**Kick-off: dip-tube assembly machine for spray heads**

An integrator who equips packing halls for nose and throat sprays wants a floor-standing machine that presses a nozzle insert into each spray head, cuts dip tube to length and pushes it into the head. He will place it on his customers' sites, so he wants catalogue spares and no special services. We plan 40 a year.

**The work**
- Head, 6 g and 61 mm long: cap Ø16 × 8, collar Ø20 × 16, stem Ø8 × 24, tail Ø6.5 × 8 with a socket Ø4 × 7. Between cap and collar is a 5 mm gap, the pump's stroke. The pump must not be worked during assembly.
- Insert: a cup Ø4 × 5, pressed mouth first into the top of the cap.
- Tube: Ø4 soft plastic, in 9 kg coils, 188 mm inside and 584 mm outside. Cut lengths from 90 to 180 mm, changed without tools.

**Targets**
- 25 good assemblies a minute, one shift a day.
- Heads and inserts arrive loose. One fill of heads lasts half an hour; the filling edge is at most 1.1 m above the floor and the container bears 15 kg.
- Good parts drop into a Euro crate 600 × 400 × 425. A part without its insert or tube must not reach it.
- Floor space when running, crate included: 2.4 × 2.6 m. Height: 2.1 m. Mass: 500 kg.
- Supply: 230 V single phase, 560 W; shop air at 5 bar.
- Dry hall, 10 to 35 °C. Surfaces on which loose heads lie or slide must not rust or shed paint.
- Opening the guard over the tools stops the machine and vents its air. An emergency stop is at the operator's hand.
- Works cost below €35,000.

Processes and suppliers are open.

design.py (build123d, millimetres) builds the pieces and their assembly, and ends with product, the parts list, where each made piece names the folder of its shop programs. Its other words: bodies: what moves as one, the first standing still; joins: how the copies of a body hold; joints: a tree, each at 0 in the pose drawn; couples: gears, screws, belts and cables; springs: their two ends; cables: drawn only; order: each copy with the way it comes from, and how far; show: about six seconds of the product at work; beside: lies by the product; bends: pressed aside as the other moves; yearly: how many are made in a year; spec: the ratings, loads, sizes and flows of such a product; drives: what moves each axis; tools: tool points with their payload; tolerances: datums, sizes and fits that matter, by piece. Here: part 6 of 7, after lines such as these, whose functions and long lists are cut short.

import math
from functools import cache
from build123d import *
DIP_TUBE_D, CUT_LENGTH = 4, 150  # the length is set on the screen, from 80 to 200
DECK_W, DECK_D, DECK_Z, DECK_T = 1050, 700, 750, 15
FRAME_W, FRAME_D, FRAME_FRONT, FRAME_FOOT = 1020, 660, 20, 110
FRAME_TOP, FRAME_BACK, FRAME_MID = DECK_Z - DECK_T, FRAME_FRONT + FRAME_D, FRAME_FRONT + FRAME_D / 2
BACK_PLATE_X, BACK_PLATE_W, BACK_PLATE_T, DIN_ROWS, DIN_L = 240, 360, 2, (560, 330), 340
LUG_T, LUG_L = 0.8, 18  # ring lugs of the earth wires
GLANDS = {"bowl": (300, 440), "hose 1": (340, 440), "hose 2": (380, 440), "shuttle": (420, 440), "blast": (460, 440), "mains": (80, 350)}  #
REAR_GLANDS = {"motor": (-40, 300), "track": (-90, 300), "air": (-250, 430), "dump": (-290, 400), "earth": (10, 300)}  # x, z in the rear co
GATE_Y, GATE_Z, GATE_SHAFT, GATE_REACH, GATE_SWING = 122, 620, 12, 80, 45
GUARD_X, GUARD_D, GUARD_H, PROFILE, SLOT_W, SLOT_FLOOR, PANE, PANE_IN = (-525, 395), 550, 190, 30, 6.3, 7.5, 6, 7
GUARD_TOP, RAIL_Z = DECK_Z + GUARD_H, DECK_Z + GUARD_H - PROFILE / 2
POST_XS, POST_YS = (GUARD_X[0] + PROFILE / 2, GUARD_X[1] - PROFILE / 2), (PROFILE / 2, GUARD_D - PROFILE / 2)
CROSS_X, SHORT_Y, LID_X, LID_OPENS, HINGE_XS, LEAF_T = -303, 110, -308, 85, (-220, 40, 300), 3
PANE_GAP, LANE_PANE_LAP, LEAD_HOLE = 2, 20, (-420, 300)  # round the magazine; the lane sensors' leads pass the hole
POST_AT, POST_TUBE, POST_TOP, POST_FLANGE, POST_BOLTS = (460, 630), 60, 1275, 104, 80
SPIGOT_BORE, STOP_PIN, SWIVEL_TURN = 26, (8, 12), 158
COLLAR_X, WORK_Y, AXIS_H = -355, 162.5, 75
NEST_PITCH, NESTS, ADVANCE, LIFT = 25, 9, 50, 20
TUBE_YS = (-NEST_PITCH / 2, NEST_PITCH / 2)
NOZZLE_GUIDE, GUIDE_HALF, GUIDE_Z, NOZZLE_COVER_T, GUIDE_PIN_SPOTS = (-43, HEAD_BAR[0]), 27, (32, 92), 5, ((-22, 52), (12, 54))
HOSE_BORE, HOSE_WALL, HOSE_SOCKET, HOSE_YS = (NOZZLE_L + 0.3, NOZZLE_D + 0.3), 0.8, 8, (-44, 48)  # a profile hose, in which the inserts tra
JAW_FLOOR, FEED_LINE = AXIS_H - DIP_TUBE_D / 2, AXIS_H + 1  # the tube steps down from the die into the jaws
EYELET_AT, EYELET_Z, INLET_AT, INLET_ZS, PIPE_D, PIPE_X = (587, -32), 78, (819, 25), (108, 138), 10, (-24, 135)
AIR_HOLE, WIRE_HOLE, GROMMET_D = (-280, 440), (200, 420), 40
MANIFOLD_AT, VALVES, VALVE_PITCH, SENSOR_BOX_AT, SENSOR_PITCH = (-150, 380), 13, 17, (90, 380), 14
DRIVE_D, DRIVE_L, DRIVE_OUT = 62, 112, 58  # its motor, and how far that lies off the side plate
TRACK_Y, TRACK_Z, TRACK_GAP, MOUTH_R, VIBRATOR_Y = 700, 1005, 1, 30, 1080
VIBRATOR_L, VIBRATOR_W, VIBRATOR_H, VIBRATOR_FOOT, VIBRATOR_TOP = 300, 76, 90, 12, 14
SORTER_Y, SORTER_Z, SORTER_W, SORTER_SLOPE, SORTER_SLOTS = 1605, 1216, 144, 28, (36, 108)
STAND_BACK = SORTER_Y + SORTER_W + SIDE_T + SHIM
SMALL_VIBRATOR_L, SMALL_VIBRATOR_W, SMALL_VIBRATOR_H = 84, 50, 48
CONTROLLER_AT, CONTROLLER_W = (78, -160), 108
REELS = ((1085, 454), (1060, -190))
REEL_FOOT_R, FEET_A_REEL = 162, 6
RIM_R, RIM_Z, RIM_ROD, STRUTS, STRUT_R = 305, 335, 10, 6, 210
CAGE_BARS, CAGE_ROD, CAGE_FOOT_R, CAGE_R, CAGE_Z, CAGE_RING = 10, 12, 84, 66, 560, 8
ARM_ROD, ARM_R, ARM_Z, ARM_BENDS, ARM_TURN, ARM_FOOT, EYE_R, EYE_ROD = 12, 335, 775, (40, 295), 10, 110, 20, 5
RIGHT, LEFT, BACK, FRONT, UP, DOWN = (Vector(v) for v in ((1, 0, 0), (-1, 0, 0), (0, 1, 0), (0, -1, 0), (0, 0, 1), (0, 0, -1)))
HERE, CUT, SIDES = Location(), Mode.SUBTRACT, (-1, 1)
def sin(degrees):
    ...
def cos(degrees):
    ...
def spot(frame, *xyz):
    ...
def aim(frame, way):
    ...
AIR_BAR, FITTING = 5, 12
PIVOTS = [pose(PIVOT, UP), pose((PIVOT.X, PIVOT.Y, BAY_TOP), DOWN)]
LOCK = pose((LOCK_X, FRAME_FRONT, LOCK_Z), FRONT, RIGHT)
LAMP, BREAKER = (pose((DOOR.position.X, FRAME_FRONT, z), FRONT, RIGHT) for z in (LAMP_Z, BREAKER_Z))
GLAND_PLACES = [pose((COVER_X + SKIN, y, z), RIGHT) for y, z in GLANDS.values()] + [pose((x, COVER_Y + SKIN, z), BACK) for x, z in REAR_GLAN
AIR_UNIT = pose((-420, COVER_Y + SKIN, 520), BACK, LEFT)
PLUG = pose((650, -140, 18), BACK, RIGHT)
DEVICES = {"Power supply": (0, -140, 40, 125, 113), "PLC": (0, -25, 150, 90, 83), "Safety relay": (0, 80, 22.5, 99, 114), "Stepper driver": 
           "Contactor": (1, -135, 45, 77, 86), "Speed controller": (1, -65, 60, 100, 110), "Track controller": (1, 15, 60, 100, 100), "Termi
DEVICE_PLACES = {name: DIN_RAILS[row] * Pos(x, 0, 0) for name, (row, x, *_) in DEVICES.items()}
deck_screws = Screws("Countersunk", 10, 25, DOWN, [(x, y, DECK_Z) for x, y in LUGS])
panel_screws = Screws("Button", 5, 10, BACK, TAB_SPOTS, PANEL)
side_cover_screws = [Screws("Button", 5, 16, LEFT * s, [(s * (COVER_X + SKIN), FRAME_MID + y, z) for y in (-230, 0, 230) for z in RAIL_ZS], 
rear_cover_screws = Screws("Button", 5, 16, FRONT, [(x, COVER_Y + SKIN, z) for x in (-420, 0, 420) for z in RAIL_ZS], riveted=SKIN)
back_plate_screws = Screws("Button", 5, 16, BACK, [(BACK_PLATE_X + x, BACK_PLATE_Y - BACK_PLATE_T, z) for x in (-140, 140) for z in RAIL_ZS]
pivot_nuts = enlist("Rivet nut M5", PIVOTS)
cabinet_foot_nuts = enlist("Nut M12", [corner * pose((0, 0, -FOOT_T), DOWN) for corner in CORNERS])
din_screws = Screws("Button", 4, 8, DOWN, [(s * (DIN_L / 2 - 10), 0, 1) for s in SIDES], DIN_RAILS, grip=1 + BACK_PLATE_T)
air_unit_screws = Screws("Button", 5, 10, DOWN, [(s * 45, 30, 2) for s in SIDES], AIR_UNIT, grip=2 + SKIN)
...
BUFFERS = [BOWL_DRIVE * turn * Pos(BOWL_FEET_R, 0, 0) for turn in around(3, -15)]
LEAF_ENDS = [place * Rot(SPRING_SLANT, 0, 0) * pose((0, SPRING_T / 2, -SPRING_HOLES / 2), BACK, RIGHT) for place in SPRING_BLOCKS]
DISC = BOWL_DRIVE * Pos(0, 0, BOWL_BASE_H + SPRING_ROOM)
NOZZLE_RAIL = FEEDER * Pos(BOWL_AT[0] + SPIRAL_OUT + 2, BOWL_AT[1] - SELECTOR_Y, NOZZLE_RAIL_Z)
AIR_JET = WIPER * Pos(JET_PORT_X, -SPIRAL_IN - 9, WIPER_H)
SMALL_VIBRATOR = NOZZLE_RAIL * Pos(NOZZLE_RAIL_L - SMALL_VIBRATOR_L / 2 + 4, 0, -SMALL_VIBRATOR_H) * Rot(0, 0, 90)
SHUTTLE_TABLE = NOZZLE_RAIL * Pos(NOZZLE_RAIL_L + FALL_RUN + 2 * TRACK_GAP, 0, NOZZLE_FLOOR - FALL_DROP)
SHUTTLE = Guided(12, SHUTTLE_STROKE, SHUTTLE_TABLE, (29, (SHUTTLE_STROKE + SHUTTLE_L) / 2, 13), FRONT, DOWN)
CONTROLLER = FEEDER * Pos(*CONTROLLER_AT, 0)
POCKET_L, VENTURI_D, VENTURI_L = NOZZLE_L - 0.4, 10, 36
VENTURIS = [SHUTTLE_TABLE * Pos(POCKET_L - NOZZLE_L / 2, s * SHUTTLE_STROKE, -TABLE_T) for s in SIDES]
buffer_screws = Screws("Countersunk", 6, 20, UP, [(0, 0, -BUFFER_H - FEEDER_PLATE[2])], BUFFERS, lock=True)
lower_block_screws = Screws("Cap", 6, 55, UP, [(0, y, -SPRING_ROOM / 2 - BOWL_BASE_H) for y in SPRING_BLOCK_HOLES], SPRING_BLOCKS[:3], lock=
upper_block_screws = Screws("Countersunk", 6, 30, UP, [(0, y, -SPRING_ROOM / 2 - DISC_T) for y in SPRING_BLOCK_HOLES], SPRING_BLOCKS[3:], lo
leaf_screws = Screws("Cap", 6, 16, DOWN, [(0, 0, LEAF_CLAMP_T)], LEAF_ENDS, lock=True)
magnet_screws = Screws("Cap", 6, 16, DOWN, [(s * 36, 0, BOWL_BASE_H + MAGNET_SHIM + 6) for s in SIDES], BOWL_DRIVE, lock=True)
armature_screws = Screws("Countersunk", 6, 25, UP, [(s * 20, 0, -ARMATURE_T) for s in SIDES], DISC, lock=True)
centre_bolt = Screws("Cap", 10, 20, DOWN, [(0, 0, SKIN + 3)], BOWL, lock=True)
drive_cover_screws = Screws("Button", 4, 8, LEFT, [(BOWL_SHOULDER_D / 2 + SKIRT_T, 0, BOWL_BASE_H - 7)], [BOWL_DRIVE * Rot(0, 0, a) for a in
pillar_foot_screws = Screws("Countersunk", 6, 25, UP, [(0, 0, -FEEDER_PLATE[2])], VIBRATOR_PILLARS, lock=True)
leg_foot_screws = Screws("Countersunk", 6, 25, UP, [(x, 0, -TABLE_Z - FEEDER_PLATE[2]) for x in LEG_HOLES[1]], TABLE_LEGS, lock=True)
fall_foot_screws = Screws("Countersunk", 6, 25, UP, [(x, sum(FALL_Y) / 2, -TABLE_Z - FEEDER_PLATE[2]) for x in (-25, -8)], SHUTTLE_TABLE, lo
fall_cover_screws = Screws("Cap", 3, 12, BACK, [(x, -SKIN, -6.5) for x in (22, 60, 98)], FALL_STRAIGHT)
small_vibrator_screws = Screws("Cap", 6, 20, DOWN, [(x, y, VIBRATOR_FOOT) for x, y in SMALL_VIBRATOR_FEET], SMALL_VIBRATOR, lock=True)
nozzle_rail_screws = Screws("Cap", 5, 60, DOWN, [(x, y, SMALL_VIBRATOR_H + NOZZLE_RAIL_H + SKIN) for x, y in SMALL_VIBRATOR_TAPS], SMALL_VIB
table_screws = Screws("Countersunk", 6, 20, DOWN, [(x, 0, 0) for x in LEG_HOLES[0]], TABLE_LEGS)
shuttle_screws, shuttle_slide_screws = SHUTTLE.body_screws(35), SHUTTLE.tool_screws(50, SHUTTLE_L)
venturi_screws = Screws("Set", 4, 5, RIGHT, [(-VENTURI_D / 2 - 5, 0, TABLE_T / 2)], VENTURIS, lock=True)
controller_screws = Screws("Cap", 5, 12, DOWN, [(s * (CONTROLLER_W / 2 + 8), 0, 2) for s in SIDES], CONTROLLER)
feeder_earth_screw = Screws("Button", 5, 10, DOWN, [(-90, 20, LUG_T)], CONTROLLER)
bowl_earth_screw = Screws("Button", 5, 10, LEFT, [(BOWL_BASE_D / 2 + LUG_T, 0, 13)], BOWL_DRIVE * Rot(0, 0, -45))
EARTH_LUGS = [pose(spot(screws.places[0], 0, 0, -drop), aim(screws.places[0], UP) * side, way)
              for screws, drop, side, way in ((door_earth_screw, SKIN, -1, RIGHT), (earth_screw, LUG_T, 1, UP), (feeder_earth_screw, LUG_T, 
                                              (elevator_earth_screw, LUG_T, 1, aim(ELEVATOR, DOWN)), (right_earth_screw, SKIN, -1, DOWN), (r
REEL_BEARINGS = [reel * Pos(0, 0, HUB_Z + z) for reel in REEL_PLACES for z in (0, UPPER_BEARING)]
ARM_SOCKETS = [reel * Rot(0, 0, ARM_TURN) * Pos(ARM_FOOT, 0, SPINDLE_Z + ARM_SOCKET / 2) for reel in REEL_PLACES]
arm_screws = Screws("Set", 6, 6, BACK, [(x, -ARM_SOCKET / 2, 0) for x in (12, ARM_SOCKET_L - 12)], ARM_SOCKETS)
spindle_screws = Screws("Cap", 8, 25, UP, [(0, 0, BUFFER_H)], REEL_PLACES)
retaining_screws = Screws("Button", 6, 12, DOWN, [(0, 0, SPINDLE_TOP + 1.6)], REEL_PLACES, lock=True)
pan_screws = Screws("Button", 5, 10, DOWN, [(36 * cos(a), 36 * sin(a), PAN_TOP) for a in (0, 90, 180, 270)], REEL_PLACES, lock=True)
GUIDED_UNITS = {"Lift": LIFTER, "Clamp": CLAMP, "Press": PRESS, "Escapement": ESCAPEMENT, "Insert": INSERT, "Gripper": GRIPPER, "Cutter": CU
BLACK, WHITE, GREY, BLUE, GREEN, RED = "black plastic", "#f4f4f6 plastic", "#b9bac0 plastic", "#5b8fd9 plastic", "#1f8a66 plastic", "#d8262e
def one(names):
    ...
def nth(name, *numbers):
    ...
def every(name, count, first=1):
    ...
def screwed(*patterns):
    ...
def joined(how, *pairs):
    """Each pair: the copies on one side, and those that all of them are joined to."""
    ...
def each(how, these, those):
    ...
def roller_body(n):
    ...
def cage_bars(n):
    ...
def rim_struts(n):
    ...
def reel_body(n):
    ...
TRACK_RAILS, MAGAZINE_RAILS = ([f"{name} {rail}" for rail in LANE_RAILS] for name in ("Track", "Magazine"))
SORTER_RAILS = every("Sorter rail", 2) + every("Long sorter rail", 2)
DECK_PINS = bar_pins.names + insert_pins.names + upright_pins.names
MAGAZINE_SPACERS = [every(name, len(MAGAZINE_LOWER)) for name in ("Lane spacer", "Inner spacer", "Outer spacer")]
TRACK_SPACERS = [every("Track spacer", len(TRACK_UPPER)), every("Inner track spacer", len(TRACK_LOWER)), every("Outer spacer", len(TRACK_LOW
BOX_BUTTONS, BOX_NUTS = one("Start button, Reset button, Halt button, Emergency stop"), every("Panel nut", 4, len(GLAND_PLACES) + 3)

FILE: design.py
BODIES = {
    "frame": [],  # the elevator stand is bolted to the cabinet; trolley and reel bases stand free on the floor, and count as the same body
    "head roller": one("Head shaft, Key, Gear output, Shaft washer") + roller_body(2) + screwed(shaft_end_screw),
    "tail roller": one("Tail shaft") + roller_body(1),
    "track": one("Track vibrator top, Track plate, Track bed 1, Track bed 2") + TRACK_RAILS + sum(TRACK_SPACERS, []) + screwed(track_screws, track_rail_screws) + [name for queue in QUEUES[2:] for name in queue],
    "escapement": one("Escapement slide, Escapement block") + screwed(escape_slide_screws),
    "carriage": one("Carriage, Carriage lug, Advance rod, Rod sleeve, Lift cylinder") + every("Rail block", 4) + screwed(block_screws, lifter_screws, lug_screws, rod_screw),
    "beam": one("Lift slide, Beam block, Collar beam, Stem beam") + screwed(beam_block_screws, beam_screws),
    "clamp": one("Clamp slide, Clamp pad") + screwed(pad_screws),
    "press": one("Press slide, Punch holder") + every("Punch", 2) + screwed(holder_screws),
    "insert": one("Insert slide, Jaw carrier, Lower jaw, Gripper cylinder") + every("Jaw buffer", 2) + carrier_pins.names + jaw_pins.names + screwed(carrier_screws, lower_jaw_screws, gripper_screws),
    "gripper": one("Gripper slide, Upper jaw") + screwed(upper_jaw_screws),
    "cutter": one("Cutter slide, Blade holder, Blade") + screwed(blade_holder_screws, blade_screws),
    "feed roller": one("Feed motor shaft, Feed coupling, Feed roller") + every("Feed bearing inner", 2),
    "pinch": one("Pinch slide, Pinch fork, Pinch pin") + screwed(fork_screws),
    "pinch roller": one("Pinch roller"),
    "gate": one("Gate actuator shaft, Gate shaft, Gate flap") + screwed(flap_screws, gate_set_screw),
    "bowl": one("Top disc, Bowl armature, Bowl, Spiral track, Spiral ramp, Selector track, Spiral wiper, Air jet, Bowl washer") + every("Spring block", 3, 4) + every("Leaf clamp", 3, 4) + leaf_screws.names[3:] + screwed(upper_block_screws, armature_screws, centre_bolt),
    "nozzle rail": one("Nozzle vibrator top, Nozzle rail, Rail cover") + screwed(nozzle_rail_screws),
    "shuttle": one("Shuttle slide, Shuttle block") + screwed(shuttle_slide_screws),
    "rear reel": reel_body(1),
    "front reel": reel_body(2),
    "lid": one("Lid, Coded magnet") + every("Hinge lid leaf", len(HINGES)) + screwed(lid_screws, coded_magnet_screws),
    "door": one("Door, Lock body, Supply lamp, Breaker case, Breaker face, Earth lug") + every("Panel nut", 2) + screwed(door_earth_screw),
    "lock": one("Lock plug, Lock tongue") + screwed(tongue_screw),
    "screen box": (one("Swivel spigot, Swivel stop, Box bottom, Box grommet, Box top, Box face, Box back, Touch screen, Screen glass, Light stalk, Light lens") + BOX_BUTTONS + BOX_NUTS
                   + every("Box side", 2) + every("Box corner", 4) + every("Handle", 2) + screwed(spigot_screws, *corner_screws, handle_screws, light_screws)),
}

JOINS = [
    *each("weld", every("Foot plate", 4), every("Frame post", 4)),
    *joined("weld", (every("Front rail", 2), nth("Frame post", 1, 2) + one("Mullion")), (every("Rear rail", 2), nth("Frame post", 3, 4)),
            (nth("Side rail", 1, 2), nth("Frame post", 1, 4)), (nth("Side rail", 3, 4), nth("Frame post", 2, 3)), (one("Cabinet floor"), every("Foot plate", 4))),
    *each("weld", every("Deck lug", 8), nth("Side rail", 2, 2, 4, 4) + nth("Front rail", 2, 2) + nth("Rear rail", 2, 2)),
    *each("weld", every("Panel tab", 5), nth("Front rail", 1, 2, 1, 2) + nth("Frame post", 2)),
    *joined("weld", (one("Partition"), one("Mullion, Cabinet floor, Bin shelf, Bin hood")), (one("Bin shelf"), one("Side rail, Bin hood")), (one("Boot"), one("Run cover"))),
    *joined("weld", (one("Chute floor, Chute baffle"), one("Left chute wall, Right chute wall")), (one("Screen post"), one("Post flange, Swivel collar"))),
    *each("weld", every("Take-up lug", 2), one("Left elevator side, Right elevator side")),
    *joined("weld", (one("Hopper floor"), one("Left hopper side, Right hopper side"))),
    *each("weld", every("Hopper back", 2), one("Right hopper side, Left hopper side")),
    *joined("weld", (every("Stand rail", 2), every("Stand cross", 2)), (every("Sorter post", 2), nth("Stand cross", 2)), (one("Outrigger"), one("Sorter post") + nth("Vibrator post", 2)),
            (one("Vibrator beam"), one("Vibrator seat") + every("Vibrator post", 2))),
    *each("weld", every("Vibrator post", 2) + every("Stand tie", 2), every("Stand cross", 2) + one("Vibrator post") + nth("Hopper leg", 2)),
    *each("weld", every("Foot pad", 4), nth("Stand cross", 1, 1, 2, 2)),
    *each("weld", every("Hopper leg", 2) * 2 + every("Elevator post", 2), every("Leg pad", 2) + every("Stand rail", 2) * 2),
    *joined("weld", (one("Sorter end, Return slide, Return baffle"), one("Sorter front, Sorter back")), (SORTER_RAILS + every("Knee cover", 2), one("Return baffle")),
            (SORTER_RAILS[:2] + one("Sorter front, Sorter divider, Sorter bridge"), one("Sorter rib")), (SORTER_RAILS[2:] + one("Sorter divider, Sorter bridge"), one("Sorter end"))),
    *each("weld", nth("Trough strip", 2, 1) + nth("Long trough strip", 2, 1), SORTER_RAILS),
    *joined("weld", (every("Trolley long rail", 3), nth("Trolley post", 1, 2)), (every("Trolley long rail", 3, 4), nth("Trolley post", 3, 4)),
            (every("Trolley short rail", 3), nth("Trolley post", 1, 4)), (every("Trolley short rail", 3, 4), nth("Trolley post", 2, 3)), (one("Top tray") + every("Tray", 2), every("Trolley post", 4))),
    *each("weld", every("Arm socket", 2) + every("Guide arm", 2), every("Reel base", 2) + every("Arm eye", 2)),
    *joined("weld", (one("Spiral track, Spiral ramp"), one("Bowl")), (one("Selector track, Spiral wiper"), one("Spiral track")), (one("Spiral wiper"), one("Selector track")), (every("Weld nut", 4), one("Magazine plate"))),
    *[join for n in (1, 2) for join in joined("weld", (cage_bars(n), nth("Reel pan", n) + nth("Cage ring", n)), (rim_struts(n), nth("Reel pan", n) + nth("Reel rim", n)))],
    *joined("press", (DECK_PINS, one("Deck")), (guide_pins.names, one("Head nest bar")), (carrier_pins.names, one("Jaw carrier")), (jaw_pins.names, one("Lower jaw"))),
    *joined("press", (every("Die bush", 2), one("Cutter post")), (one("Pinch pin"), one("Pinch fork")), (one("Gate bush"), one("Left chute wall")),
            (one("Swivel stop"), one("Swivel spigot")), (every("Grommet", 2), one("Deck")), (one("Box grommet"), one("Box bottom")), (every("Feed bearing inner", 2), one("Feed roller")), (one("Feed bearing outer"), one("Pinch plate"))),
    *each("crimp", side_cover_screws[0].rivet_nuts + side_cover_screws[1].rivet_nuts, nth("Side rail", 1, 2) * 3 + nth("Side rail", 3, 4) * 3),
    *each("crimp", rear_cover_screws.rivet_nuts + back_plate_screws.rivet_nuts + pivot_nuts, every("Rear rail", 2) * 5 + every("Front rail", 2)),
    *joined("crimp", (bed_screws[0].rivet_nuts + bed_screws[1].rivet_nuts, one("Belt bed")), *[(screws.rivet_nuts, nth("Elevator post", k + 1)) for k, screws in enumerate(stand_screws)]),
    *each("press", every("Tube plug", len(TUBE_PLUGS)), nth("Stand cross", 1, 1, 2, 2) + every("Elevator post", 2) + every("Sorter post", 2) + every("Vibrator post", 2)),
    *each("press", every("Trolley foot", 4) + every("Post cap", 4), every("Trolley post", 4) * 2),
    *each("press", every("Reel bearing inner", 4) + every("Drag ring", 2), nth("Reel spindle", 1, 1, 2, 2, 1, 2)),
    *each("press", every("Reel bearing outer", 4), nth("Reel hub", 1, 1, 2, 2)),
    *each("snap", every("Post strip", 2) + every("Cross strip", 2) + one("Long strip, Short strip, Guide strip"), every("Guard post", 2) + every("Guard cross rail", 2) + one("Guard long rail, Guard short rail, Guide beam")),
    *[[f"{name}-1", f"DIN rail-{row + 1}", "clamp"] for name, (row, *_) in DEVICES.items()],
    *joined("clamp", (one("Touch screen"), one("Box face")), (one("Breaker case"), one("Door")), (one("Feed coupling"), one("Feed motor shaft, Feed roller"))),
    *joined("glue", (every("Jaw buffer", 2), one("Lower jaw")), (one("Ramp lip"), one("Belt ramp"))),
    *joined("glue", (one("Side duct, Rear duct"), one("Deck")), (one("Return liner"), one("Return slide")), (every("Cable clip", len(CABLE_CLIPS)), one("Left elevator side"))),
    *each("rests", every("Tray mat", 2) + every("Tube coil", 2) + one("Reject bin"), every("Tray", 2) + every("Reel pan", 2) + one("Bin shelf")),
]

def joint(name, kind, moves, frame, limits=None, on="frame", axis=UP, **more):
    return {"name": name, "type": kind, "on": on, "moves": moves, "at": list(frame.position), "axis": list(aim(frame, axis)), **({"range": list(limits)} if limits else {}), **more}


def guided_joint(name, moves, on="frame", **more):
    unit = GUIDED_UNITS[name]
    return joint(name.lower(), "slide", moves, unit.at, (0, unit.stroke), on, **more)


def drive(name, by, rated, peak, speed):
    return {"joint": name, "by": one(by), "rated": rated, "peak": peak, "speed": speed, "brake": False}


def air_force(bore_d, bar=AIR_BAR):
    return round(math.pi / 4 * bore_d ** 2 * bar / 10)


SHAKE, BOWL_SHAKE = 0.3, 0.2  # the slanted leaves also lift bowl and tracks by a quarter of their stroke, which these joints leave out
JOINTS = [
    joint("elevator", "hinge", "head roller", AXLES[1], axis=DOWN),
    joint("tail", "hinge", "tail roller", AXLES[0], axis=DOWN),
    joint("track", "slide", "track", VIBRATOR * Pos(0, 0, VIBRATOR_H), (-SHAKE, SHAKE), axis=FRONT),
    guided_joint("Escapement", "escapement"),
    joint("advance", "slide", "carriage", PUSHER, (0, ADVANCE)),
    guided_joint("Lift", "beam", "carriage"),
    guided_joint("Clamp", "clamp"),
    guided_joint("Press", "press"),
    guided_joint("Insert", "insert"),
    guided_joint("Gripper", "gripper", "insert"),
    guided_joint("Cutter", "cutter"),
    joint("feed", "hinge", "feed roller", FEED_AXLE, axis=DOWN),
    guided_joint("Pinch", "pinch"),
    joint("pinch roller", "hinge", "pinch roller", PINCH_AXLE, on="pinch"),
    joint("gate", "hinge", "gate", GATE, (0, GATE_SWING), axis=DOWN),  # turns out a pair if a stroke fell short or a check sensor missed an insert or a tube; three in a row stop the machine
    joint("bowl", "hinge", "bowl", DISC, (-BOWL_SHAKE, BOWL_SHAKE), flexes="Leaf spring-1"),
    joint("nozzle rail", "slide", "nozzle rail", NOZZLE_RAIL, (-SHAKE, SHAKE), axis=RIGHT),
    guided_joint("Shuttle", "shuttle"),
    joint("rear reel", "hinge", "rear reel", REEL_BEARINGS[0], holds_by=one("Drag ring, Reel hub")),
    joint("front reel", "hinge", "front reel", REEL_BEARINGS[2], holds_by=nth("Drag ring", 2) + nth("Reel hub", 2)),
    joint("lid", "hinge", "lid", HINGES[0], (0, LID_OPENS), axis=LEFT, holds_by=one("Hinge fixed leaf, Hinge lid leaf")),  # three hinges give 12 N m against 8
    joint("door", "hinge", "door", PIVOTS[0], (0, 110), axis=DOWN, after={"lock": 90}, holds_by="hand"),  # swings freely; shut, the lock's tongue holds it
    joint("lock", "hinge", "lock", LOCK, (0, 90), on="door", holds_by=one("Lock body, Lock plug")),
    joint("swivel", "hinge", "screen box", SWIVEL, (-SWIVEL_TURN, SWIVEL_TURN), holds_by=[swivel_screw.names[0], "Swivel spigot-1"]),
]

# A cylinder is rated by its push
DRIVES = [
    drive("elevator", "Gear motor, Gear output", 12, 20, 140),
    drive("track", "Track vibrator, Track vibrator top", 150, 220, 90),
    drive("advance", "Advance cylinder, Advance rod", air_force(25), air_force(25, 6), 200),
    *[drive(name.lower(), f"{name} cylinder, {name} slide", air_force(unit.bore), air_force(unit.bore, 6), 150) for name, unit in GUIDED_UNITS.items()],
    drive("feed", "Feed motor, Feed motor shaft", 0.6, 1.9, 1200),
    drive("gate", "Gate actuator, Gate actuator shaft", 0.7, 0.85, 225),
    drive("bowl", "Bowl magnet, Bowl armature", 3, 4.5, 63),
    drive("nozzle rail", "Nozzle vibrator, Nozzle vibrator top", 30, 45, 90),
]


# ---------------------------------------------------------------- order of assembly
def put(copies, way, travel=120):
    return {"put": one(copies) if isinstance(copies, str) and copies[0] != "@" else [copies] if isinstance(copies, str) else copies, "from": list(way), "travel": travel}


def slid(copies, *moves):
    """Goes in by several straight moves, listed from its place outward."""
    return {"put": put(copies, UP)["put"], "path": [list(move) for move in moves]}


def group(name, first, *steps):
    return {"group": name, "steps": [put(first, UP), *steps]}


def driven(*patterns, only=slice(None), clear=10, aside=None):
    """Each screw goes in along its own axis, and its nut from the other side; aside: the nut's way to there."""
    steps = []
    for screws in patterns:
        ways = {}
        for name, place in list(zip(screws.names, screws.places))[only]:
            ways.setdefault(tuple(round(v, 6) + 0.0 for v in aim(place, UP)), []).append(name)
        for way, names in ways.items():
            steps.append(put(names, way, screws.length + clear))
            if screws.nuts:
                nuts = [screws.nuts[screws.names.index(name)] for name in names]
                steps.append(slid(nuts, Vector(way) * -20, aside) if aside else put(nuts, -Vector(way), 20))
    return steps


def set_in(*patterns):
    return [put(screws.rivet_nuts, aim(screws.places[0], UP), 20) for screws in patterns]


def cylinder(name):
    return one(f"{name} cylinder, {name} slide")


BELT_UP, BELT_FRONT = aim(ELEVATOR, UP), aim(ELEVATOR, FRONT)


def bearing_unit(n):
    return put(nth("Bearing housing", n) + nth("Bearing insert", n), aim(BEARING_UNITS[n - 1], UP), 60)


def elevator_side_group(name, side, s, *head):
    k = int(s > 0)
    return group(name, side, put(nth("Take-up lug", k + 1), RIGHT * s), *head, bearing_unit(k + 1),
                 put(every("Carriage bolt", 2, 2 * k + 1), LEFT * s, 40), put(take_up_nuts[2 * k:2 * k + 2], RIGHT * s, 20),
                 put([take_up_screws.names[k]], BELT_UP, 60), put([take_up_screws.nuts[k]], BELT_UP, 30))


def lane_steps(spacers, beds, rails):
    return [put(spacers[0] + spacers[1], RIGHT), put(beds, RIGHT), put(spacers[2], RIGHT), put(rails, RIGHT)]


def loading(lane):
    """Each head runs down the magazine from its open end."""
    line, steps = lane_line(magazine_path(lane)), []
    runs = sorted(tuple(edge.position_at(k / 8))[::-1] for edge in line.edges().filter_by(GeomType.CIRCLE) for k in range(9))
    way = [spot(MAGAZINE, *at[::-1]) for at in runs] + [spot(MAGAZINE, *line.end_point()) + BACK * 40]
    for name, place in zip(QUEUES[lane], LOADS[lane]):
        stops = [place.position] + [at for at in way if at.Y + at.Z > place.position.Y + place.position.Z + 3]
        steps.append(slid([name], *[b - a for a, b in zip(stops, stops[1:])]))
    return steps


def reel_steps(n):
    bearings, own = (2 * n - 1, 2 * n), slice(n - 1, n)
    return [group(f"basket {n}", nth("Reel pan", n), put(cage_bars(n), UP), put(rim_struts(n), UP), put(nth("Cage ring", n), UP), put(nth("Reel rim", n), UP, 300), put(nth("Tube coil", n), UP, 500)),
            group(f"arm {n}", nth("Guide arm", n), put(nth("Arm eye", n), UP)),
            group(f"hub {n}", nth("Reel hub", n), *[put(nth("Reel bearing inner", b) + nth("Reel bearing outer", b), way, 40) for b, way in zip(bearings, (DOWN, UP))]),
            group(f"reel {n}", nth("Reel base", n), put(nth("Arm socket", n), UP), put(every("Rubber buffer", FEET_A_REEL, len(BUFFERS) + FEET_A_REEL * (n - 1) + 1), DOWN, 30),
                  put(nth("Reel spindle", n), UP), *driven(spindle_screws, only=own), put(nth("Drag ring", n), UP), put(f"@hub {n}", UP),
                  put(nth("Reel washer", n), UP, 40), *driven(retaining_screws, only=own), put(f"@basket {n}", UP), *driven(pan_screws, only=slice(4 * n - 4, 4 * n), clear=450),
                  put(f"@arm {n}", aim(ARM_SOCKETS[0], RIGHT)), *driven(arm_screws, only=slice(2 * n - 2, 2 * n))),
            put(f"@reel {n}", RIGHT, 700)]


ORDER = [
    # cabinet
    {"put": every("Foot plate", 4)}, put(every("Frame post", 4), UP), put("Front rail, Rear rail", UP, 700), put(nth("Side rail", 1, 3), UP, 700), put("Cabinet floor", UP, 700), put("Mullion", UP, 700),
    put("Partition", UP, 700), put("Bin shelf", UP, 700), put("Bin hood", UP, 700),
    put(nth("Front rail", 2) + nth("Rear rail", 2), UP), put(nth("Side rail", 2, 4), UP), put(every("Deck lug", 8), UP), put(every("Panel tab", 5), FRONT),
    put(cabinet_foot_nuts, DOWN), put(every("Levelling foot", 4), DOWN), put(every("Castor", 4), DOWN), *set_in(*side_cover_screws, rear_cover_screws, back_plate_screws), put(pivot_nuts[:1], UP, 20), put(pivot_nuts[1:], DOWN, 20),
    put("Back plate", UP, 700), put(nth("Earth lug", 2), FRONT), *driven(back_plate_screws, earth_screw), put(every("DIN rail", 2), FRONT, 700), *driven(din_screws), *[put(name, LEFT, DIN_L + 60) for name in list(DEVICES)[::-1]],
    # walking beam
    group("carriage", "Carriage", put(cylinder("Lift"), UP), *driven(lifter_screws), put("Carriage lug", DOWN), *driven(lug_screws)),
    group("advance", "Advance bracket", put("Advance cylinder, Advance rod", BACK), *driven(pusher_screws)),
    group("transfer", "Transfer base", put(every("Linear rail", 2), UP), *driven(rail_screws), put(nth("Rail block", 2, 4), FRONT, 220), put(nth("Rail block", 1, 3), FRONT, 220), put("@carriage", UP), *driven(block_screws),
          put("Rod sleeve", BACK), put("@advance", BACK), *driven(bracket_screws, rod_screw), put("Stop block", UP), *driven(stop_block_screws),
          put(nth("Stop screw", 1), BACK, 150), put(nth("Stop screw", 2), FRONT), put(stop_nuts[:1], BACK), put(stop_nuts[1:], FRONT), put("Beam block", UP), *driven(beam_block_screws)),
    # heads
    group("head nest", "Head nest bar", put(guide_pins.names, LEFT, 20), put("Nozzle guide", LEFT), put("Nozzle cover", LEFT), *driven(nozzle_guide_screws, nozzle_cover_screws),
          put(every("Insert detent", 2), UP, 30), put(every("Check sensor", 2), UP, 30)),
    group("tail shelf", "Tail shelf", put("Check bar", RIGHT), *driven(check_bar_screws), put(every("Check sensor", 2, 3), DOWN, 30)),
    group("clamp", "Head plate", put(cylinder("Clamp"), RIGHT), *driven(clamp_screws), put("Clamp pad", DOWN), *driven(pad_screws)),
    group("punches", "Punch holder", put(every("Punch", 2), LEFT, 40)),
    group("press", cylinder("Press"), put("@punches", RIGHT), *driven(holder_screws)),
    group("escapement", "Escapement post", put(cylinder("Escapement"), RIGHT), *driven(escapement_screws), put("Escapement block", FRONT), *driven(escape_slide_screws)),
    group("gripper", cylinder("Gripper"), put("Upper jaw", DOWN), *driven(upper_jaw_screws)),
    group("lower jaw", "Lower jaw", put(jaw_pins.names, DOWN, 20), put(every("Jaw buffer", 2), UP, 20)),
    group("insert", "Jaw carrier", put(carrier_pins.names, RIGHT, 20), slid("@lower jaw", UP * 12, FRONT * 120), *driven(lower_jaw_screws)),
    group("knife", "Blade holder", put("Blade", RIGHT), *driven(blade_screws)),
    group("cutter head", cylinder("Cutter"), put("@knife", DOWN), *driven(blade_holder_screws)),
    group("cutter", "Cutter post", put(every("Die bush", 2), LEFT, 30), put("@cutter head", LEFT), *driven(cutter_screws)),
    group("guide beam", "Guide beam", put("Guide strip", FRONT, 20)),
    group("feed", "Motor plate", put("Feed motor, Feed motor shaft", BACK), *driven(motor_screws), put("Feed coupling", FRONT)),
    group("feed roller", "Feed roller", put(nth("Feed bearing inner", 2) + nth("Feed bearing outer", 2), FRONT, 30)),
    group("pinch head", cylinder("Pinch"), put("Pinch fork", DOWN), *driven(fork_screws), put("Pinch roller", DOWN), put("Pinch pin", FRONT)),
    group("pinch", "Pinch plate", put("Feed bearing inner, Feed bearing outer", FRONT, 30), put("@pinch head", FRONT), *driven(pinch_screws), put("@feed roller", FRONT), put("Roller housing", FRONT)),
    group("pipes", "Inlet block", put(every("Guide pipe", 2), RIGHT, 200), *driven(pipe_set_screws), put("Inlet mouth", RIGHT), *driven(mouth_set_screws)),
    group("magazine", "Magazine plate", put(every("Weld nut", 4), LEFT), *lane_steps(MAGAZINE_SPACERS, "Magazine bed 1, Magazine bed 2", MAGAZINE_RAILS), *driven(magazine_rail_screws), put(every("Lane sensor", 4), LEFT)),
    group("deck", "Deck", put(every("Guard post", 4), UP), *driven(guard_foot_screws), put(nth("Long pane", 2), UP, 200), put(DECK_PINS, UP), put(every("Grommet", 2), UP),
          put(nth("Earth lug", 8), DOWN, 20), *driven(deck_earth_screw), put("@head nest", UP), put("Stem nest bar", UP), put("@tail shelf", UP), *driven(bar_screws, tail_shelf_screws),
          put("@clamp", UP, 250), put("Magazine stay", UP), *driven(head_plate_screws, stay_foot_screws), slid("@magazine", RIGHT * 8, UP * 200), *driven(magazine_screws, stay_screws, clear=60),
          put("Side duct, Rear duct", UP), put("Press riser", UP), put("@press", LEFT), *driven(press_screws),
          put("@escapement", RIGHT), *driven(escape_post_screws), put(every("Base spacer", 4), DOWN), put("@transfer", DOWN, 150), *driven(pillar_screws),
          put("Collar beam, Stem beam", FRONT, 350), *driven(beam_screws), put(cylinder("Insert"), UP, 200), *driven(insert_screws),
          slid("@insert", LEFT * 11, UP * 200), *driven(carrier_screws), put("@gripper", FRONT), *driven(gripper_screws), put("@cutter", RIGHT), *driven(cut_post_screws),
          put(every("Guide spacer", 2), UP), put("@guide beam", UP), put("Tube guide", UP), put(every("Guide sleeve", 2), UP), put("Guide cover", UP), put(every("Guide washer", 2), UP), *driven(guide_screws),
          put("@pinch", UP, 200), slid("@feed", BACK * 14, UP * 150), *driven(*feed_plate_screws), put("Eyelet rod, Inlet rod", UP), *driven(eyelet_rod_screw, inlet_rod_screw),
          put("Eyelet block", UP), put("@pipes", UP), *driven(eyelet_set_screw, inlet_set_screw),
          put("Valve manifold, Sensor box, Drop fence", UP), *driven(manifold_screws, sensor_box_screws, fence_screws)),
    put("@deck", UP, 300), *driven(deck_screws),
    # outlet, door and covers
    group("chute", "Chute floor", put("Left chute wall", LEFT), put("Chute baffle", RIGHT), put("Right chute wall", RIGHT), put("Gate bush", RIGHT, 20), put("Gate actuator, Gate actuator shaft", RIGHT), *driven(actuator_screws),
          put("Gate shaft", LEFT, 480), *driven(gate_set_screw), put("Gate flap", BACK), *driven(flap_screws)),
    slid("@chute", DOWN * 130, BACK * 75, LEFT * 700), *driven(chute_screws, clear=60), put("Outlet panel", FRONT), *driven(panel_screws, ear_screws),
    group("door", "Door", put("Lock body, Lock plug", FRONT), put("Supply lamp", FRONT), put("Breaker case, Breaker face", FRONT), put(every("Panel nut", 2), BACK, 60), put("Earth lug", UP, 20), *driven(door_earth_screw)),
    put("Door washer", UP, 30), put("@door", FRONT), *[slid(nth("Pivot screw", n), way * 50, BACK * 100, RIGHT * 500) for n, way in ((1, UP), (2, DOWN))], put("Lock tongue", BACK, 30), *driven(tongue_screw),
    group("right cover", "Right cover", put(every("Gland", len(GLANDS)), RIGHT), put(every("Panel nut", len(GLANDS), 3), LEFT), put(nth("Earth lug", 6), LEFT, 20), *driven(right_earth_screw)),
    group("rear cover", "Rear cover", put(every("Gland", len(REAR_GLANDS), len(GLANDS) + 1), BACK), put(every("Panel nut", len(REAR_GLANDS), len(GLANDS) + 3), FRONT), put("Air unit", BACK),
          put(nth("Earth lug", 7), FRONT, 20), *driven(air_unit_screws, rear_earth_screw)),
    put("Left cover", LEFT), put("@right cover", RIGHT), put("@rear cover", BACK), *driven(*side_cover_screws, rear_cover_screws), put("Reject bin", LEFT, 480),
    # guard
    put("Long pane, Left pane, Right pane", UP, 200),
    group("front rail", "Guard long rail", *[put(nth("Slot nut", n), LEFT, 200) for n in (2, 1)]),
    group("rear rail", nth("Guard long rail", 2), *[put(nth("Slot nut", n), LEFT, 200) for n in (4, 3)], *[put(nth("Slot nut", n), RIGHT, 650) for n in range(5, 11)]),
    group("right rail", nth("Guard cross rail", 3), *[put(nth("Slot nut", n), FRONT, 200) for n in (12, 11)], put("Lid switch", LEFT, 30), *driven(switch_screws)),
    put("@front rail", UP), slid("@rear rail", UP * 20, RIGHT * 1000), put("@right rail", UP), put(nth("Guard cross rail", 1, 2), UP), put("Guard short rail", UP), *driven(*cross_screws, *short_screws),
    put(every("Corner cube", 4), UP), *driven(*cube_screws), put(every("Post strip", 2) + one("Long strip"), FRONT, 20), put(every("Cross strip", 2) + one("Short strip"), UP, 20),
    slid("Top pane", UP * 1, LEFT * 230), *driven(top_pane_screws), put("Lane pane", RIGHT), *driven(lane_pane_screws),
    group("lid", "Lid", put(every("Hinge fixed leaf", len(HINGES)) + every("Hinge lid leaf", len(HINGES)), UP, 60), *driven(lid_screws), put("Coded magnet", DOWN, 30), *driven(coded_magnet_screws)),
    put("@lid", UP), *driven(hinge_screws),
    # post and screen box
    group("post", "Screen post", put("Post flange", DOWN), put("Swivel collar", UP)), put("@post", UP), *driven(post_screws),
    group("box face", "Box face", put("Touch screen, Screen glass", FRONT), put(BOX_BUTTONS, FRONT), put(BOX_NUTS, BACK)),
    group("spigot", "Swivel spigot", put("Swivel stop", FRONT, 20)), group("box top", "Box top", put("Light stalk, Light lens", UP), *driven(light_screws)),
    group("screen box", "Box bottom", put("Box grommet", UP), put("@spigot", DOWN), *driven(spigot_screws), put(nth("Box corner", 1, 2), DOWN), *driven(corner_screws[0], only=slice(0, 4)),
          put(every("Box side", 2), UP), *driven(corner_screws[1], only=slice(0, 4)), put(nth("Handle", 1), LEFT), put(nth("Handle", 2), RIGHT), *driven(handle_screws),
          put("@box face", UP, 300), put("Box back", UP, 300), put("@box top", UP), put(nth("Box corner", 3, 4), UP), *driven(*corner_screws, only=slice(4, 8))),
    put("@screen box", UP), *driven(swivel_screw),
    # elevator, hopper, sorter and track
    group("stand", "Stand cross", put(every("Stand rail", 2), BACK), put(nth("Stand cross", 2), BACK), put(every("Foot pad", 4), DOWN), put(stand_foot_nuts, DOWN), put(every("Levelling foot", 4, 5), DOWN),
          put(every("Hopper leg", 2) + every("Elevator post", 2) + every("Sorter post", 2), UP), put(every("Leg pad", 2), UP), put(every("Vibrator post", 2), UP),
          put("Vibrator beam", LEFT), put("Outrigger", BACK), put("Vibrator seat", UP), put(every("Stand tie", 2), FRONT),
          *set_in(*stand_screws), *[put(nth("Tube plug", k + 1), aim(place, UP), 20) for k, place in enumerate(TUBE_PLUGS)]),
    elevator_side_group("left side", "Left elevator side", -1, put("Gear motor, Gear output", LEFT), *driven(gearbox_screws)),
    elevator_side_group("right side", "Right elevator side", 1, bearing_unit(3), *driven(unit_screws)),
    group("roller 1", "Tail shaft", put("Belt roller", RIGHT, 300), *driven(roller_screws, only=slice(0, 2))),
    group("roller 2", "Head shaft", put(nth("Belt roller", 2), RIGHT, 300), *driven(roller_screws, only=slice(2, 4)), put("Key", BELT_UP, 20)),
    group("belt bed", "Belt bed", *set_in(*bed_screws)),
    group("boot", "Run cover", put("Boot", -BELT_UP)),
    group("elevator", "@left side", put("@belt bed", RIGHT), *driven(bed_screws[0]), put("@roller 1", RIGHT, 150), put("@roller 2", RIGHT, 150),
          put("Shaft washer", LEFT), put(nth("Earth lug", 5) + every("Cable clip", len(CABLE_CLIPS)), LEFT), *driven(shaft_end_screw),
          put("Cleated belt", RIGHT, 280), put("@right side", RIGHT), *driven(bed_screws[1], grub_screws), put("@boot", -BELT_UP, 1100), *driven(*run_cover_screws, elevator_earth_screw)),
    group("hopper", "Hopper floor", put("Left hopper side", LEFT), put("Right hopper side", RIGHT), put(every("Hopper back", 2), -BELT_FRONT)),
    group("sorter", "Return baffle", put(SORTER_RAILS, aim(SORTER_BEDS[0], LEFT), 450), put(every("Knee cover", 2), LEFT), put(every("Trough strip", 2) + every("Long trough strip", 2), aim(SORTER_BEDS[0], UP)),
          put("Sorter rib", RIGHT), put("Sorter end", RIGHT), put("Sorter divider", UP), put("Sorter bridge", UP), put("Return slide", DOWN), put("Sorter back", BACK), put("Sorter front", UP, 500), put("Return liner", aim(RETURN, UP)),
          *[step for k, jet in enumerate(SORTER_JETS) for step in (slid(nth("Sorter jet", k + 1), aim(jet, UP) * 24, UP * 250), put([jet_nuts[k]], aim(jet, DOWN), 30))],
          put("Sorter cover", FRONT, 30), *driven(sorter_cover_screws, only=slice(0, 1), aside=DOWN * 200), *driven(sorter_cover_screws, only=slice(1, 2), aside=RIGHT * 450), put("Sorter shaker", BACK, 30), *driven(shaker_screws)),
    group("ramp", "Belt ramp", put("Ramp lip", aim(BELT_RAMP, UP))),
    group("track", "Track plate", *lane_steps(TRACK_SPACERS, "Track bed 1, Track bed 2", TRACK_RAILS), *driven(track_rail_screws)),
    group("supply", "@stand", put("@hopper", UP), *driven(leg_screws), put("@sorter", LEFT, 600), put(every("Lane shim", 4, 5), LEFT, 30), put(every("Sorter washer", 4), FRONT, 20), *driven(sorter_screws, clear=45),
          put("@elevator", BELT_UP, 1100), *driven(*stand_screws),
          *driven(hopper_screws, only=slice(0, 2), aside=LEFT * 200), *driven(hopper_screws, only=slice(2, 4), aside=RIGHT * 200),
          *driven(boot_screws), slid("@ramp", UP * 25, BACK * 60, UP * 200), *driven(ramp_screws),
          put("Hopper wing, Return shield", BELT_FRONT), *driven(wing_screws, only=slice(0, 2), aside=BELT_UP * -500), *driven(wing_screws, only=slice(2, 4)),
          put(every("Lane shim", 4), UP), put("Track vibrator, Track vibrator top", UP), *driven(vibrator_screws), put("@track", LEFT), *driven(track_screws),
          put(QUEUES[2] + QUEUES[3], FRONT, 900), put(CLEAT_HEADS, BELT_FRONT)),
    *loading(0), *loading(1), put("@supply", BACK, 300), *[slid(names, UP * 40, RIGHT * 90, UP * 600) for names in (every("Tie washer", 4), tie_screws.names)],
    # trolley and bowl feeder
    group("trolley side", nth("Trolley post", 1), put(every("Trolley short rail", 3), BACK), put(nth("Trolley post", 4), BACK)),
    group("other trolley side", nth("Trolley post", 2), put(every("Trolley short rail", 3, 4), BACK), put(nth("Trolley post", 3), BACK)),
    group("bowl", "Bowl", put("Spiral ramp", UP), put("Spiral track", UP), put("Selector track", UP), put("Spiral wiper", UP), put("Air jet", UP, 30)),
    group("disc", "Top disc", put("Bowl armature", DOWN), *driven(armature_screws)),
    group("bowl drive", "Bowl base", put(every("Rubber buffer", 3), DOWN), put(every("Spring block", 3), UP), *driven(lower_block_screws), put(every("Magnet shim", 2), UP), put("Bowl magnet", UP), *driven(magnet_screws),
          put(every("Leaf spring", 3), UP), put(every("Spring block", 3, 4), UP), *[put(nth("Leaf clamp", k + 1), aim(place, RIGHT), 80) for k, place in enumerate(LEAF_ENDS)], *driven(leaf_screws),
          put("Drive cover", UP), put(nth("Earth lug", 4), aim(EARTH_LUGS[3], UP)), *driven(drive_cover_screws, bowl_earth_screw), put("@disc", UP), *driven(upper_block_screws)),
    group("shuttle", "Shuttle table", put(every("Venturi", 2), DOWN, 30), *driven(venturi_screws), put(cylinder("Shuttle"), UP), *driven(shuttle_screws), put("Shuttle block", UP), *driven(shuttle_slide_screws)),
    group("nozzle chute", "Nozzle chute", put("Chute cover", FRONT), *driven(fall_cover_screws)),

    group("feeder", "Feeder plate", put(every("Vibrator pillar", 2) + every("Table leg", 2), UP), *driven(pillar_foot_screws, leg_foot_screws), put("@bowl drive", UP), *driven(buffer_screws),
          put("Nozzle vibrator, Nozzle vibrator top", UP), *driven(small_vibrator_screws), put("Nozzle rail", UP), put("Rail cover", UP), *driven(nozzle_rail_screws), put("@nozzle chute", UP), *driven(fall_foot_screws),
          put("@bowl", UP), put("Bowl washer", UP), *driven(centre_bolt), put("@shuttle", UP), *driven(table_screws), put("Bowl controller, Bowl controller front", FRONT), put(nth("Earth lug", 3), UP), *driven(controller_screws, feeder_earth_screw)),
    group("trolley", "@trolley side", put(every("Trolley long rail", 6), RIGHT), put(one("Top tray") + every("Tray", 2), RIGHT, 600), put("@other trolley side", RIGHT), put(every("Trolley foot", 4), DOWN), put(every("Post cap", 4), UP),
          *[slid(nth("Tray mat", n), UP * 40, FRONT * 450) for n in (1, 2)], put("@feeder", UP), *driven(feeder_plate_screws, clear=60)),
    put("@trolley", RIGHT),
    *reel_steps(1), *reel_steps(2), put("Crate", FRONT), put("Mains plug", UP),
]

# ---------------------------------------------------------------- cables and tubes
DARK, BLUE_TUBE, RED_TUBE, EARTH = "black rubber", "#3f7fe0 plastic", "#d9402e plastic", "green and yellow plastic"


def via(point, way=None, body="frame"):
    return {"at": Vector(point), "way": way and Vector(way), "body": body}


def on(frame, point, way, body="frame"):
    return via(spot(frame, *point), aim(frame, way), body)


def back(*stops):
    """The same stops, passed the other way."""
    return [via(stop["at"], -stop["way"], stop["body"]) for stop in stops[::-1]]


def cable(d, finish, *stops):
    """A bare point is passed in the direction from the stop before it to the one after."""
    stops = [stop if isinstance(stop, dict) else via(stop) for stop in stops]
    ways = [stop["way"] or stops[k + 1]["at"] - stops[k - 1]["at"] for k, stop in enumerate(stops)]
    return {"d": d, "finish": finish, "through": [[stop["body"], list(stop["at"]), list(way.normalized())] for stop, way in zip(stops, ways)]}


def shifted(points, by):
    return [Vector(point) + Vector(by) for point in points]


def inward(name, aside=(0, 0)):
    place = GLAND_PLACES[[*GLANDS, *REAR_GLANDS].index(name)]
    return [on(place, (*aside, z), DOWN) for z in (28, -16)]


def upward(hole, angle=0, radius=0):
    return [via((hole[0] + radius * cos(angle), hole[1] + radius * sin(angle), z), UP) for z in (FRAME_TOP - 8, DECK_Z + 8)]


def terminal(name, x=0, side=1):
    """Leaves a rail device from its upper or lower terminals."""
    _, height, depth = DEVICES[name][2:]
    return on(DEVICE_PLACES[name], (x, side * height / 2, depth - 24), BACK * side)


def link(d, finish, start, end, rise=45):
    """A wire between two terminals; on the same side of one rail it arches above or below the devices."""
    middle = (start["at"] + end["at"]) / 2
    arch = [(middle.X, middle.Y, start["way"].Z * (max(stop["at"].Z * stop["way"].Z for stop in (start, end)) + rise))] if start["way"].dot(end["way"]) > 0 else []
    return cable(d, finish, start, *arch, *back(end))


def lug(n, body="frame"):
    return on(EARTH_LUGS[n], (LUG_L, 0, 2.2), LEFT, body)


def ports(unit, body="frame"):
    return [on(unit.at, Vector(port) + FRONT * FITTING, FRONT, body) for port in unit.ports]


def reeds(unit, body="frame"):
    return on(unit.at, (6.5 - unit.wide / 2, -unit.thick / 2 - 3, -10), FRONT, body)


def valve(n, k, side):
    """Arches over and comes down on a port of valve n."""
    port = spot(MANIFOLD, VALVE_XS[n], VALVE_PORTS[k], 52 + FITTING)
    return [via(port + side * 42 + UP * (66 + 7 * k), -side), via(port, DOWN)]


def socket(n, side=1):
    plug = spot(SENSOR_BOX, SOCKET_XS[n], 7 * side, 36)
    return [via(plug + BACK * 24 * side + UP * 22, FRONT * side), via(plug, DOWN)]


def ducted(n):
    """Along the rear duct, out between its fingers and to socket n."""
    x, y, z = REAR_DUCT.position + UP * (12 + 3 * n)
    return [via((x - REAR_DUCT_L / 2 - 12, y + 5, z), RIGHT), via((x + DUCT_PITCH * n - 14, y + 5, z), RIGHT), via((x + DUCT_PITCH * n, y - 10, z), FRONT), via((x + DUCT_PITCH * n, y - 24, z), FRONT), *socket(n)]


def side_ducted(finger, n):
    x, y, z = SIDE_DUCT.position + UP * (14 + 4 * n)
    y += DUCT_PITCH * finger
    return [via((x + 26, y, z), LEFT), via((x + 10, y, z), LEFT), via((x - 4, y + 14, z), BACK), via((x - 4, SIDE_DUCT.position.Y + SIDE_DUCT_L / 2 + 2, z), BACK), via((x + 12, 518, z), RIGHT), (-260, 505, z), *ducted(n)]


def from_under(n, k):
    return upward(AIR_HOLE, 30 * (2 * n + k), 13)


TO_TROLLEY = [(1074, 1072, 990), (1036, 1058, 962), (995, 1062, 905), (893, 1064, 777), (797, 1058, 664), (700, 880, 520), (640, 560, 410)]
FROM_TABLE = [(1196, 1156, 986), (1188, 1122, 981), (1150, 1108, 979), (1105, 1096, 982)]
UNDER_DECK = [(380, 420, 670), (100, 470, 690), (-200, 450, 690)]
ADVANCE_PORTS = [on(PUSHER, (-19.75 - FITTING, 0, z), LEFT) for z in (-30, -80)]
GATE_PORTS = [on(GATE, (0, -34, z), FRONT) for z in (-12, -30)]
VENTURI_PORTS = [on(place, (19, 0, -16), RIGHT) for place in VENTURIS]
# valve by valve: the cylinder's ports, and the way from there for tube k
AIR_WAYS = [
    (ports(PRESS), lambda k: shifted([(-455, 230, 895), (-440, 440, 885), (-390, 492, 870), (-320, 470, 850)], (-5 * k, 5 * k, 0)) + valve(0, k, LEFT)),
    (ports(CLAMP), lambda k: shifted([(-304, 205, 884), (-302, 300, 880)], (0, 0, 12 * k)) + valve(1, k, LEFT)),
    (ports(ESCAPEMENT), lambda k: valve(2, k, LEFT)),
    (ports(LIFTER, "carriage"), lambda k: shifted([(-250, 300, 700), (-245, 400, 690)], (6 * k, 0, -6 * k)) + from_under(0, k) + valve(3, k, LEFT)),
    (ADVANCE_PORTS, lambda k: from_under(1, k) + valve(4, k, LEFT)),
    (GATE_PORTS, lambda k: shifted([(-10, 72, 655), (-8, 130, 690), (-14, 200, 690), (-180, 380, 690)], (12 * k, 0, 0)) + from_under(2, k) + valve(5, k, LEFT)),
    (ports(SHUTTLE), lambda k: [via(ports(SHUTTLE)[k]["at"] + Vector(20, -6, 16), RIGHT)]
     + shifted([(1272, 1258, 1075), (1262, 1222, 1000), (1204, 1194, 978)], (0, 0, 4 * k)) + shifted(FROM_TABLE, (4 * k - 4, 0, -7)) + shifted(TO_TROLLEY, (4 * k, -12, -4)) + inward("shuttle", (4.4 * k - 2.2, 0)) + shifted(UNDER_DECK, (0, 5 * k, 0))
     + from_under(3, k) + valve(6, k, LEFT)),
    (ports(INSERT), lambda k: [via((-222 + 35 * k, WORK_Y + 14, 810), BACK), via((-215 + 35 * k, WORK_Y + 70, 812), BACK)] + valve(7, k, FRONT)),
    (ports(GRIPPER, "insert"), lambda k: [(-172, 205, 888 + 32 * k)] + valve(8, k, FRONT)),
    (ports(CUTTER), lambda k: [(-160, 205, 876 + 22 * k)] + valve(9, k, FRONT)),
    (ports(PINCH), lambda k: shifted([(128, 116, 906), (95, 160, 898), (30, 250, 890)], (0, 0, 14 * k)) + valve(10, k, FRONT)),
]


def dip_tube(reel, lane, coil, air):
    x, y = REELS[reel]
    inlet_z, tube_y = DECK_Z + INLET_ZS[lane], WORK_Y + TUBE_YS[lane]
    straight = [(INLET.position.X + PIPE_X[1] + 30, WORK_Y, inlet_z), (INLET.position.X + PIPE_X[0] - 5, WORK_Y, inlet_z), (POST_XS[1], WORK_Y, inlet_z - 5), (EYELET.position.X + 14, tube_y, DECK_Z + EYELET_Z),
                (EYELET.position.X - 14, tube_y, DECK_Z + EYELET_Z), (FEED.position.X + 25, tube_y, DECK_Z + FEED_LINE + 0.1), (CUT_POST.position.X + 0.5, tube_y, DECK_Z + FEED_LINE)]
    return cable(DIP_TUBE_D, WHITE, via((x + coil[0], y + coil[1], RIM_Z + 19), (-0.8, 0, 0.6)), (x + 0.55 * coil[0], y + 0.55 * coil[1], CAGE_Z), via((x, y, ARM_Z), (-0.4, 0, 1)), *air, *[via(at, LEFT) for at in straight])


def blow_hose(k):
    # The profile hose is drawn round
    s, x = SIDES[k], COLLAR_X + HOSE_X
    down = (x, WORK_Y + HOSE_YS[k])
    under = shifted([(380, 300, 660), (0, 220, 705), (-285, 182, 715), (-345, 166, 715)], (0, 0, -8 * k)) + [[(-380, 138, 712)], [(-386, 186, 705)]][k]
    return cable(HOSE_SIZE[1] - 0.1, "clear", on(VENTURIS[k], (0, 0, -VENTURI_L), DOWN), *shifted(FROM_TABLE, (0, 0, 7 - 7 * k)), *shifted(TO_TROLLEY, (0, -8 * k, 9)), *inward(f"hose {k + 1}"), *under, *upward(down),
                 via((*down, DECK_Z + AXIS_H - 20), UP), *[via((x, WORK_Y + s * y, DECK_Z + AXIS_H), FRONT * s) for y in (GUIDE_HALF + 1, GUIDE_HALF - HOSE_SOCKET + 1)])


def to_valve(k):
    """From the trolley to one of the last two valves."""
    return [*shifted(TO_TROLLEY, (-6 - 4 * k, 10, -8)), *inward("blast", (4.4 * k - 2.2, 0)), *shifted(UNDER_DECK, (0, 12 + 5 * k, 0)), *from_under(5, k), (-245, 452, 850 + 8 * k), *valve(VALVES - 2 + k, 1, LEFT)]


def through_pane(k):
    return [via((LEAD_HOLE[0] + 3 * cos(90 * k), LEAD_HOLE[1] + 3 * sin(90 * k), GUARD_TOP + z), DOWN) for z in (PANE + 6, -6)]


def down_the_post(x, y):
    return [on(BOX, (x, y, 22), DOWN, "screen box"), on(SWIVEL, (x, y, 0), DOWN), *back(*upward((POST_AT[0] + x - 6, POST_AT[1] + y - 6))), via((420 + x, 575 + y, 680), LEFT)]


def button_lead(k, x=0):
    return on(BUTTONS[k], (x, 0, -42), DOWN, "screen box")


def in_box(*point):
    return via(spot(BOX, *point), body="screen box")


def to_cabinet(angle, end):
    return [*back(*upward(WIRE_HOLE, angle, 10)), *back(end)]


DOOR_LOOP = [via((215, 135, 470), (-1, 0, -0.5), "door"), via((140, 100, 360), DOWN, "door"), (130, 130, 215), via((140, 250, 135), BACK), (200, 440, 135), (330, 590, 185)]  # hangs slack, for the door's whole swing

# Rails
#   230 V, 10 A: plug, terminal row, two-pole breaker in the door with its lamp, terminal row; 2.8 A at most. Earth goes to studs on the back plate, the door, the right and rear covers, the deck, the elevator, the feeder plate and the bowl base.
#   230 V switched, 9 A: from the contactor to the speed controller, the track controller and the bowl controller.
#   24 V, 5 A: from the power supply to PLC, touch screen, light, sensors and safety relay (1 A).
#   24 V switched: through the safety relay and the contactor to the stepper driver (3 A), the valves and the dump valve (0.5 A).
# Loads and inputs
#   Gear motor 0.7 A: speed controller, run signal from the PLC; 8 mm cable through the rear cover. Its thermal cut-out lies in the same cable.
#   Track vibrator 0.7 A: track controller; 6 mm cable through the rear cover.
#   Bowl magnet 0.5 A and nozzle vibrator 0.1 A: bowl controller, fed from the contactor by way of the terminal row and the 9 mm cable to the trolley, whose spare cores take the shuttle's reed switches to the PLC.
#   Feed motor 3 A and its encoder: stepper driver, pulses from the PLC; 8 mm cable through the deck.
#   Thirteen valves, 45 mA each: PLC outputs; 9 mm cable. The twelfth blows both venturis for 0.3 s after each shuttle stroke, the last feeds the bowl's jet. Dump valve: safety relay; 4 mm cable.
#   Reed switches (one 3 mm lead a cylinder), four lane sensors and four check sensors: sensor box, then a 9 mm cable to the PLC's inputs.
#   Touch screen, three buttons and light: PLC, down the post. Emergency stop and lid switch: the two channels of the safety relay, which drops the contactor, dumps the air and tells the PLC.
# Cable ties along the stand and the trolley are left off
CABLES = [
    dip_tube(0, 1, (150, -60), [(1000, 420, 850), (800, 240, 885)]),
    dip_tube(1, 0, (170, 0), [(963, -100, 858), (791, 60, 865)]),
    *[cable(4, finish, ends[k], *way(k)) for ends, way in AIR_WAYS for k, finish in enumerate((BLUE_TUBE, RED_TUBE))],
    cable(4, BLUE_TUBE, VENTURI_PORTS[0], on(SHUTTLE_TABLE, (38, -18, -44), DOWN), on(SHUTTLE_TABLE, (16, -16, -68), LEFT), *shifted(FROM_TABLE, (-5, 3, 4)), *to_valve(0)),
    cable(4, BLUE_TUBE, VENTURI_PORTS[1], spot(SHUTTLE_TABLE, 36, 0, -32), *back(VENTURI_PORTS[0])),  # the tee is left off
    cable(4, RED_TUBE, on(AIR_JET, (0, 0, 26), UP), spot(AIR_JET, 20, -26, 40), spot(AIR_JET, 44, -48, -60), (1064, 1128, 1020), (1080, 1100, 986), *to_valve(1)),
    blow_hose(0), blow_hose(1),
    cable(6, BLUE_TUBE, on(AIR_UNIT, (-30, 0, 48), UP), via((-395, 800, 500), BACK), (-300, 850, 330), (-180, 890, 170), via((-156, 960, 126), BACK), via((-156, STAND_BACK - 90, 126), BACK), via((-156, STAND_BACK - 6, 220), UP),
          via((-156, STAND_BACK - 6, 800), UP), (-170, STAND_BACK - 12, 930), (-175, STAND_BACK + 55, 1080), (-200, STAND_BACK + 95, 1240), on(SHAKER, (0, 0, 50 + FITTING), DOWN)),
    cable(4, BLUE_TUBE, on(SHAKER, (0, 0, 50 + FITTING), UP), spot(SHAKER, -6, 14, 84), on(SORTER_JETS[1], (0, 0, -72), UP), on(SORTER_JETS[1], (0, 0, -22), UP)),  # the tees are left off
    cable(4, BLUE_TUBE, on(SORTER_JETS[1], (0, 0, -22), DOWN), on(SORTER, (205, SORTER_W + 60, 30), RIGHT), on(SORTER, (275, SORTER_W + 40, -40), DOWN), on(SORTER, (275, SORTER_W - 10, -85), FRONT),
          on(SORTER, (275, -14, 40), UP), on(SORTER, (205, -34, 106), LEFT), on(SORTER_JETS[0], (0, 0, -22), UP)),
    cable(8, BLUE_TUBE, on(AIR_UNIT, (-62, 0, 26), LEFT), (-280, 722, 505), (-250, 735, 460), *inward("air"), (-270, 520, 560), *upward(AIR_HOLE), (-303, 428, 800), (-304, 395, 776), on(MANIFOLD, (-VALVE_XS[-1] - 26, 10, 17), RIGHT)),

    cable(8, DARK, on(PLUG, (0, 0, 50), UP), (640, 20, 60), (610, 70, 300), *inward("mains"), (420, 250, 240), (390, 560, 230), *back(terminal("Terminal row", 40, -1))),
    cable(9, DARK, on(BREAKER, (0, -10, -66), DOWN, "door"), *DOOR_LOOP, *back(terminal("Terminal row", 0, -1))),
    cable(4, DARK, on(BREAKER, (0, 12, -66), DOWN, "door"), via(spot(BREAKER, 0, 55, -95), body="door"), on(LAMP, (0, 0, -42), UP, "door")),
    cable(3, EARTH, *back(lug(0, "door")), via((200, FRAME_FRONT + 70, 220), body="door"), (130, 200, 220), (260, 520, 220), *back(terminal("Terminal row", -20, -1))),
    cable(3, EARTH, terminal("Terminal row", -40, -1), lug(1)),
    cable(3, EARTH, *back(lug(5)), (480, 565, 215), (400, 600, 235), *back(terminal("Terminal row", 46, -1))),
    cable(3, EARTH, *back(lug(6)), (445, 650, 205), (420, 605, 205), *back(terminal("Terminal row", 32, -1))),
    cable(3, EARTH, *back(lug(7)), (300, 495, 690), (330, 490, 470), *back(terminal("Terminal row", 30))),
    cable(4, EARTH, *back(lug(4)), (-95, 1215, 300), (-40, 1100, 170), (0, 800, 200), *inward("earth"), (60, 540, 205), *back(terminal("Terminal row", -30, -1))),
    link(6, DARK, terminal("Terminal row", -40), terminal("Power supply", -8, -1)),
    link(6, DARK, terminal("Terminal row", -20), terminal("Contactor", 10), 40),
    link(6, DARK, terminal("Contactor", -10, -1), terminal("Speed controller", -15, -1), 30),
    link(6, DARK, terminal("Contactor", 0, -1), terminal("Track controller", -15, -1), 50),
    link(4, BLUE_TUBE, terminal("Power supply", 8), terminal("PLC", -60), 25),
    link(4, BLUE_TUBE, terminal("Power supply", -8), terminal("Safety relay", -6), 45),
    link(4, BLUE_TUBE, terminal("Safety relay", -5, -1), terminal("Contactor", -10)),
    link(4, BLUE_TUBE, terminal("Contactor", 0), terminal("Stepper driver", 8, -1)),
    link(4, DARK, terminal("PLC", 60, -1), terminal("Stepper driver", -8, -1), 25),
    link(4, DARK, terminal("PLC", -50, -1), terminal("Speed controller", 10)),
    link(4, DARK, terminal("PLC", 20, -1), terminal("Track controller", 10)),
    cable(8, DARK, on(GEARBOX * DRIVE * Rot(0, 0, 45), (-DRIVE_D / 2, 0, 12), LEFT), spot(ELEVATOR, -121, 25, 820), *[on(clip, (0, 0, z), DOWN) for clip in CABLE_CLIPS for z in (12, -12)], (-90, 1250, 170), (-60, 800, 200), *inward("motor"),
          (40, 560, 230), *back(terminal("Speed controller", 15, -1))),
    cable(6, DARK, on(VIBRATOR, (VIBRATOR_W / 2 - 1, 0, 30), RIGHT), via((-296, VIBRATOR_Y, 910), DOWN), (-300, 1050, 700), (-290, 900, 400), *inward("track"), (20, 520, 215), *back(terminal("Track controller", 15, -1))),
    cable(4, DARK, on(AIR_UNIT, (-45, -60, 25), FRONT), *inward("dump"), (-20, 560, 455), (200, 500, 455), *back(terminal("Safety relay", 5, -1))),
    cable(9, DARK, on(CONTROLLER, (-46, -19, 56), FRONT), *shifted(TO_TROLLEY, (0, -2, 0)), *inward("bowl"), (380, 400, 300), (372, 540, 220), *back(terminal("Terminal row", 20, -1))),
    link(6, DARK, terminal("Contactor", 12, -1), terminal("Terminal row", -10, -1), 70),
    link(4, DARK, terminal("Terminal row", 10), terminal("PLC", 40, -1)),
    link(3, DARK, terminal("Safety relay", 0, -1), terminal("PLC", 70, -1), 18),
    cable(5, DARK, on(CONTROLLER, (-CONTROLLER_W / 2, 8, 40), LEFT), spot(BOWL_DRIVE, 110, -150, 30), spot(BOWL_DRIVE, 40, -125, 70), on(BOWL_DRIVE, (5, -85, 80), BACK), on(BOWL_DRIVE, (5, -25, 80), BACK)),
    cable(5, DARK, on(CONTROLLER, (-30, 18, 60), BACK), spot(SMALL_VIBRATOR, 36, -14, -56), spot(SMALL_VIBRATOR, 54, -10, -4), on(SMALL_VIBRATOR, (SMALL_VIBRATOR_W / 2 - 1, -10, 23), LEFT)),
    cable(3, EARTH, on(CONTROLLER, (-52, 18, 10), BACK), spot(CONTROLLER, -70, 58, 6), lug(2)),
    cable(3, EARTH, on(CONTROLLER, (-50, 18, 70), BACK), spot(EARTH_LUGS[3], 45, 0, 20), lug(3)),
    cable(3, DARK, reeds(SHUTTLE), spot(SHUTTLE_TABLE, 20, 48, 48), spot(SHUTTLE_TABLE, -30, 45, 10), spot(SHUTTLE_TABLE, -43, 30, -55), on(CONTROLLER, (21, 18, 30), FRONT)),
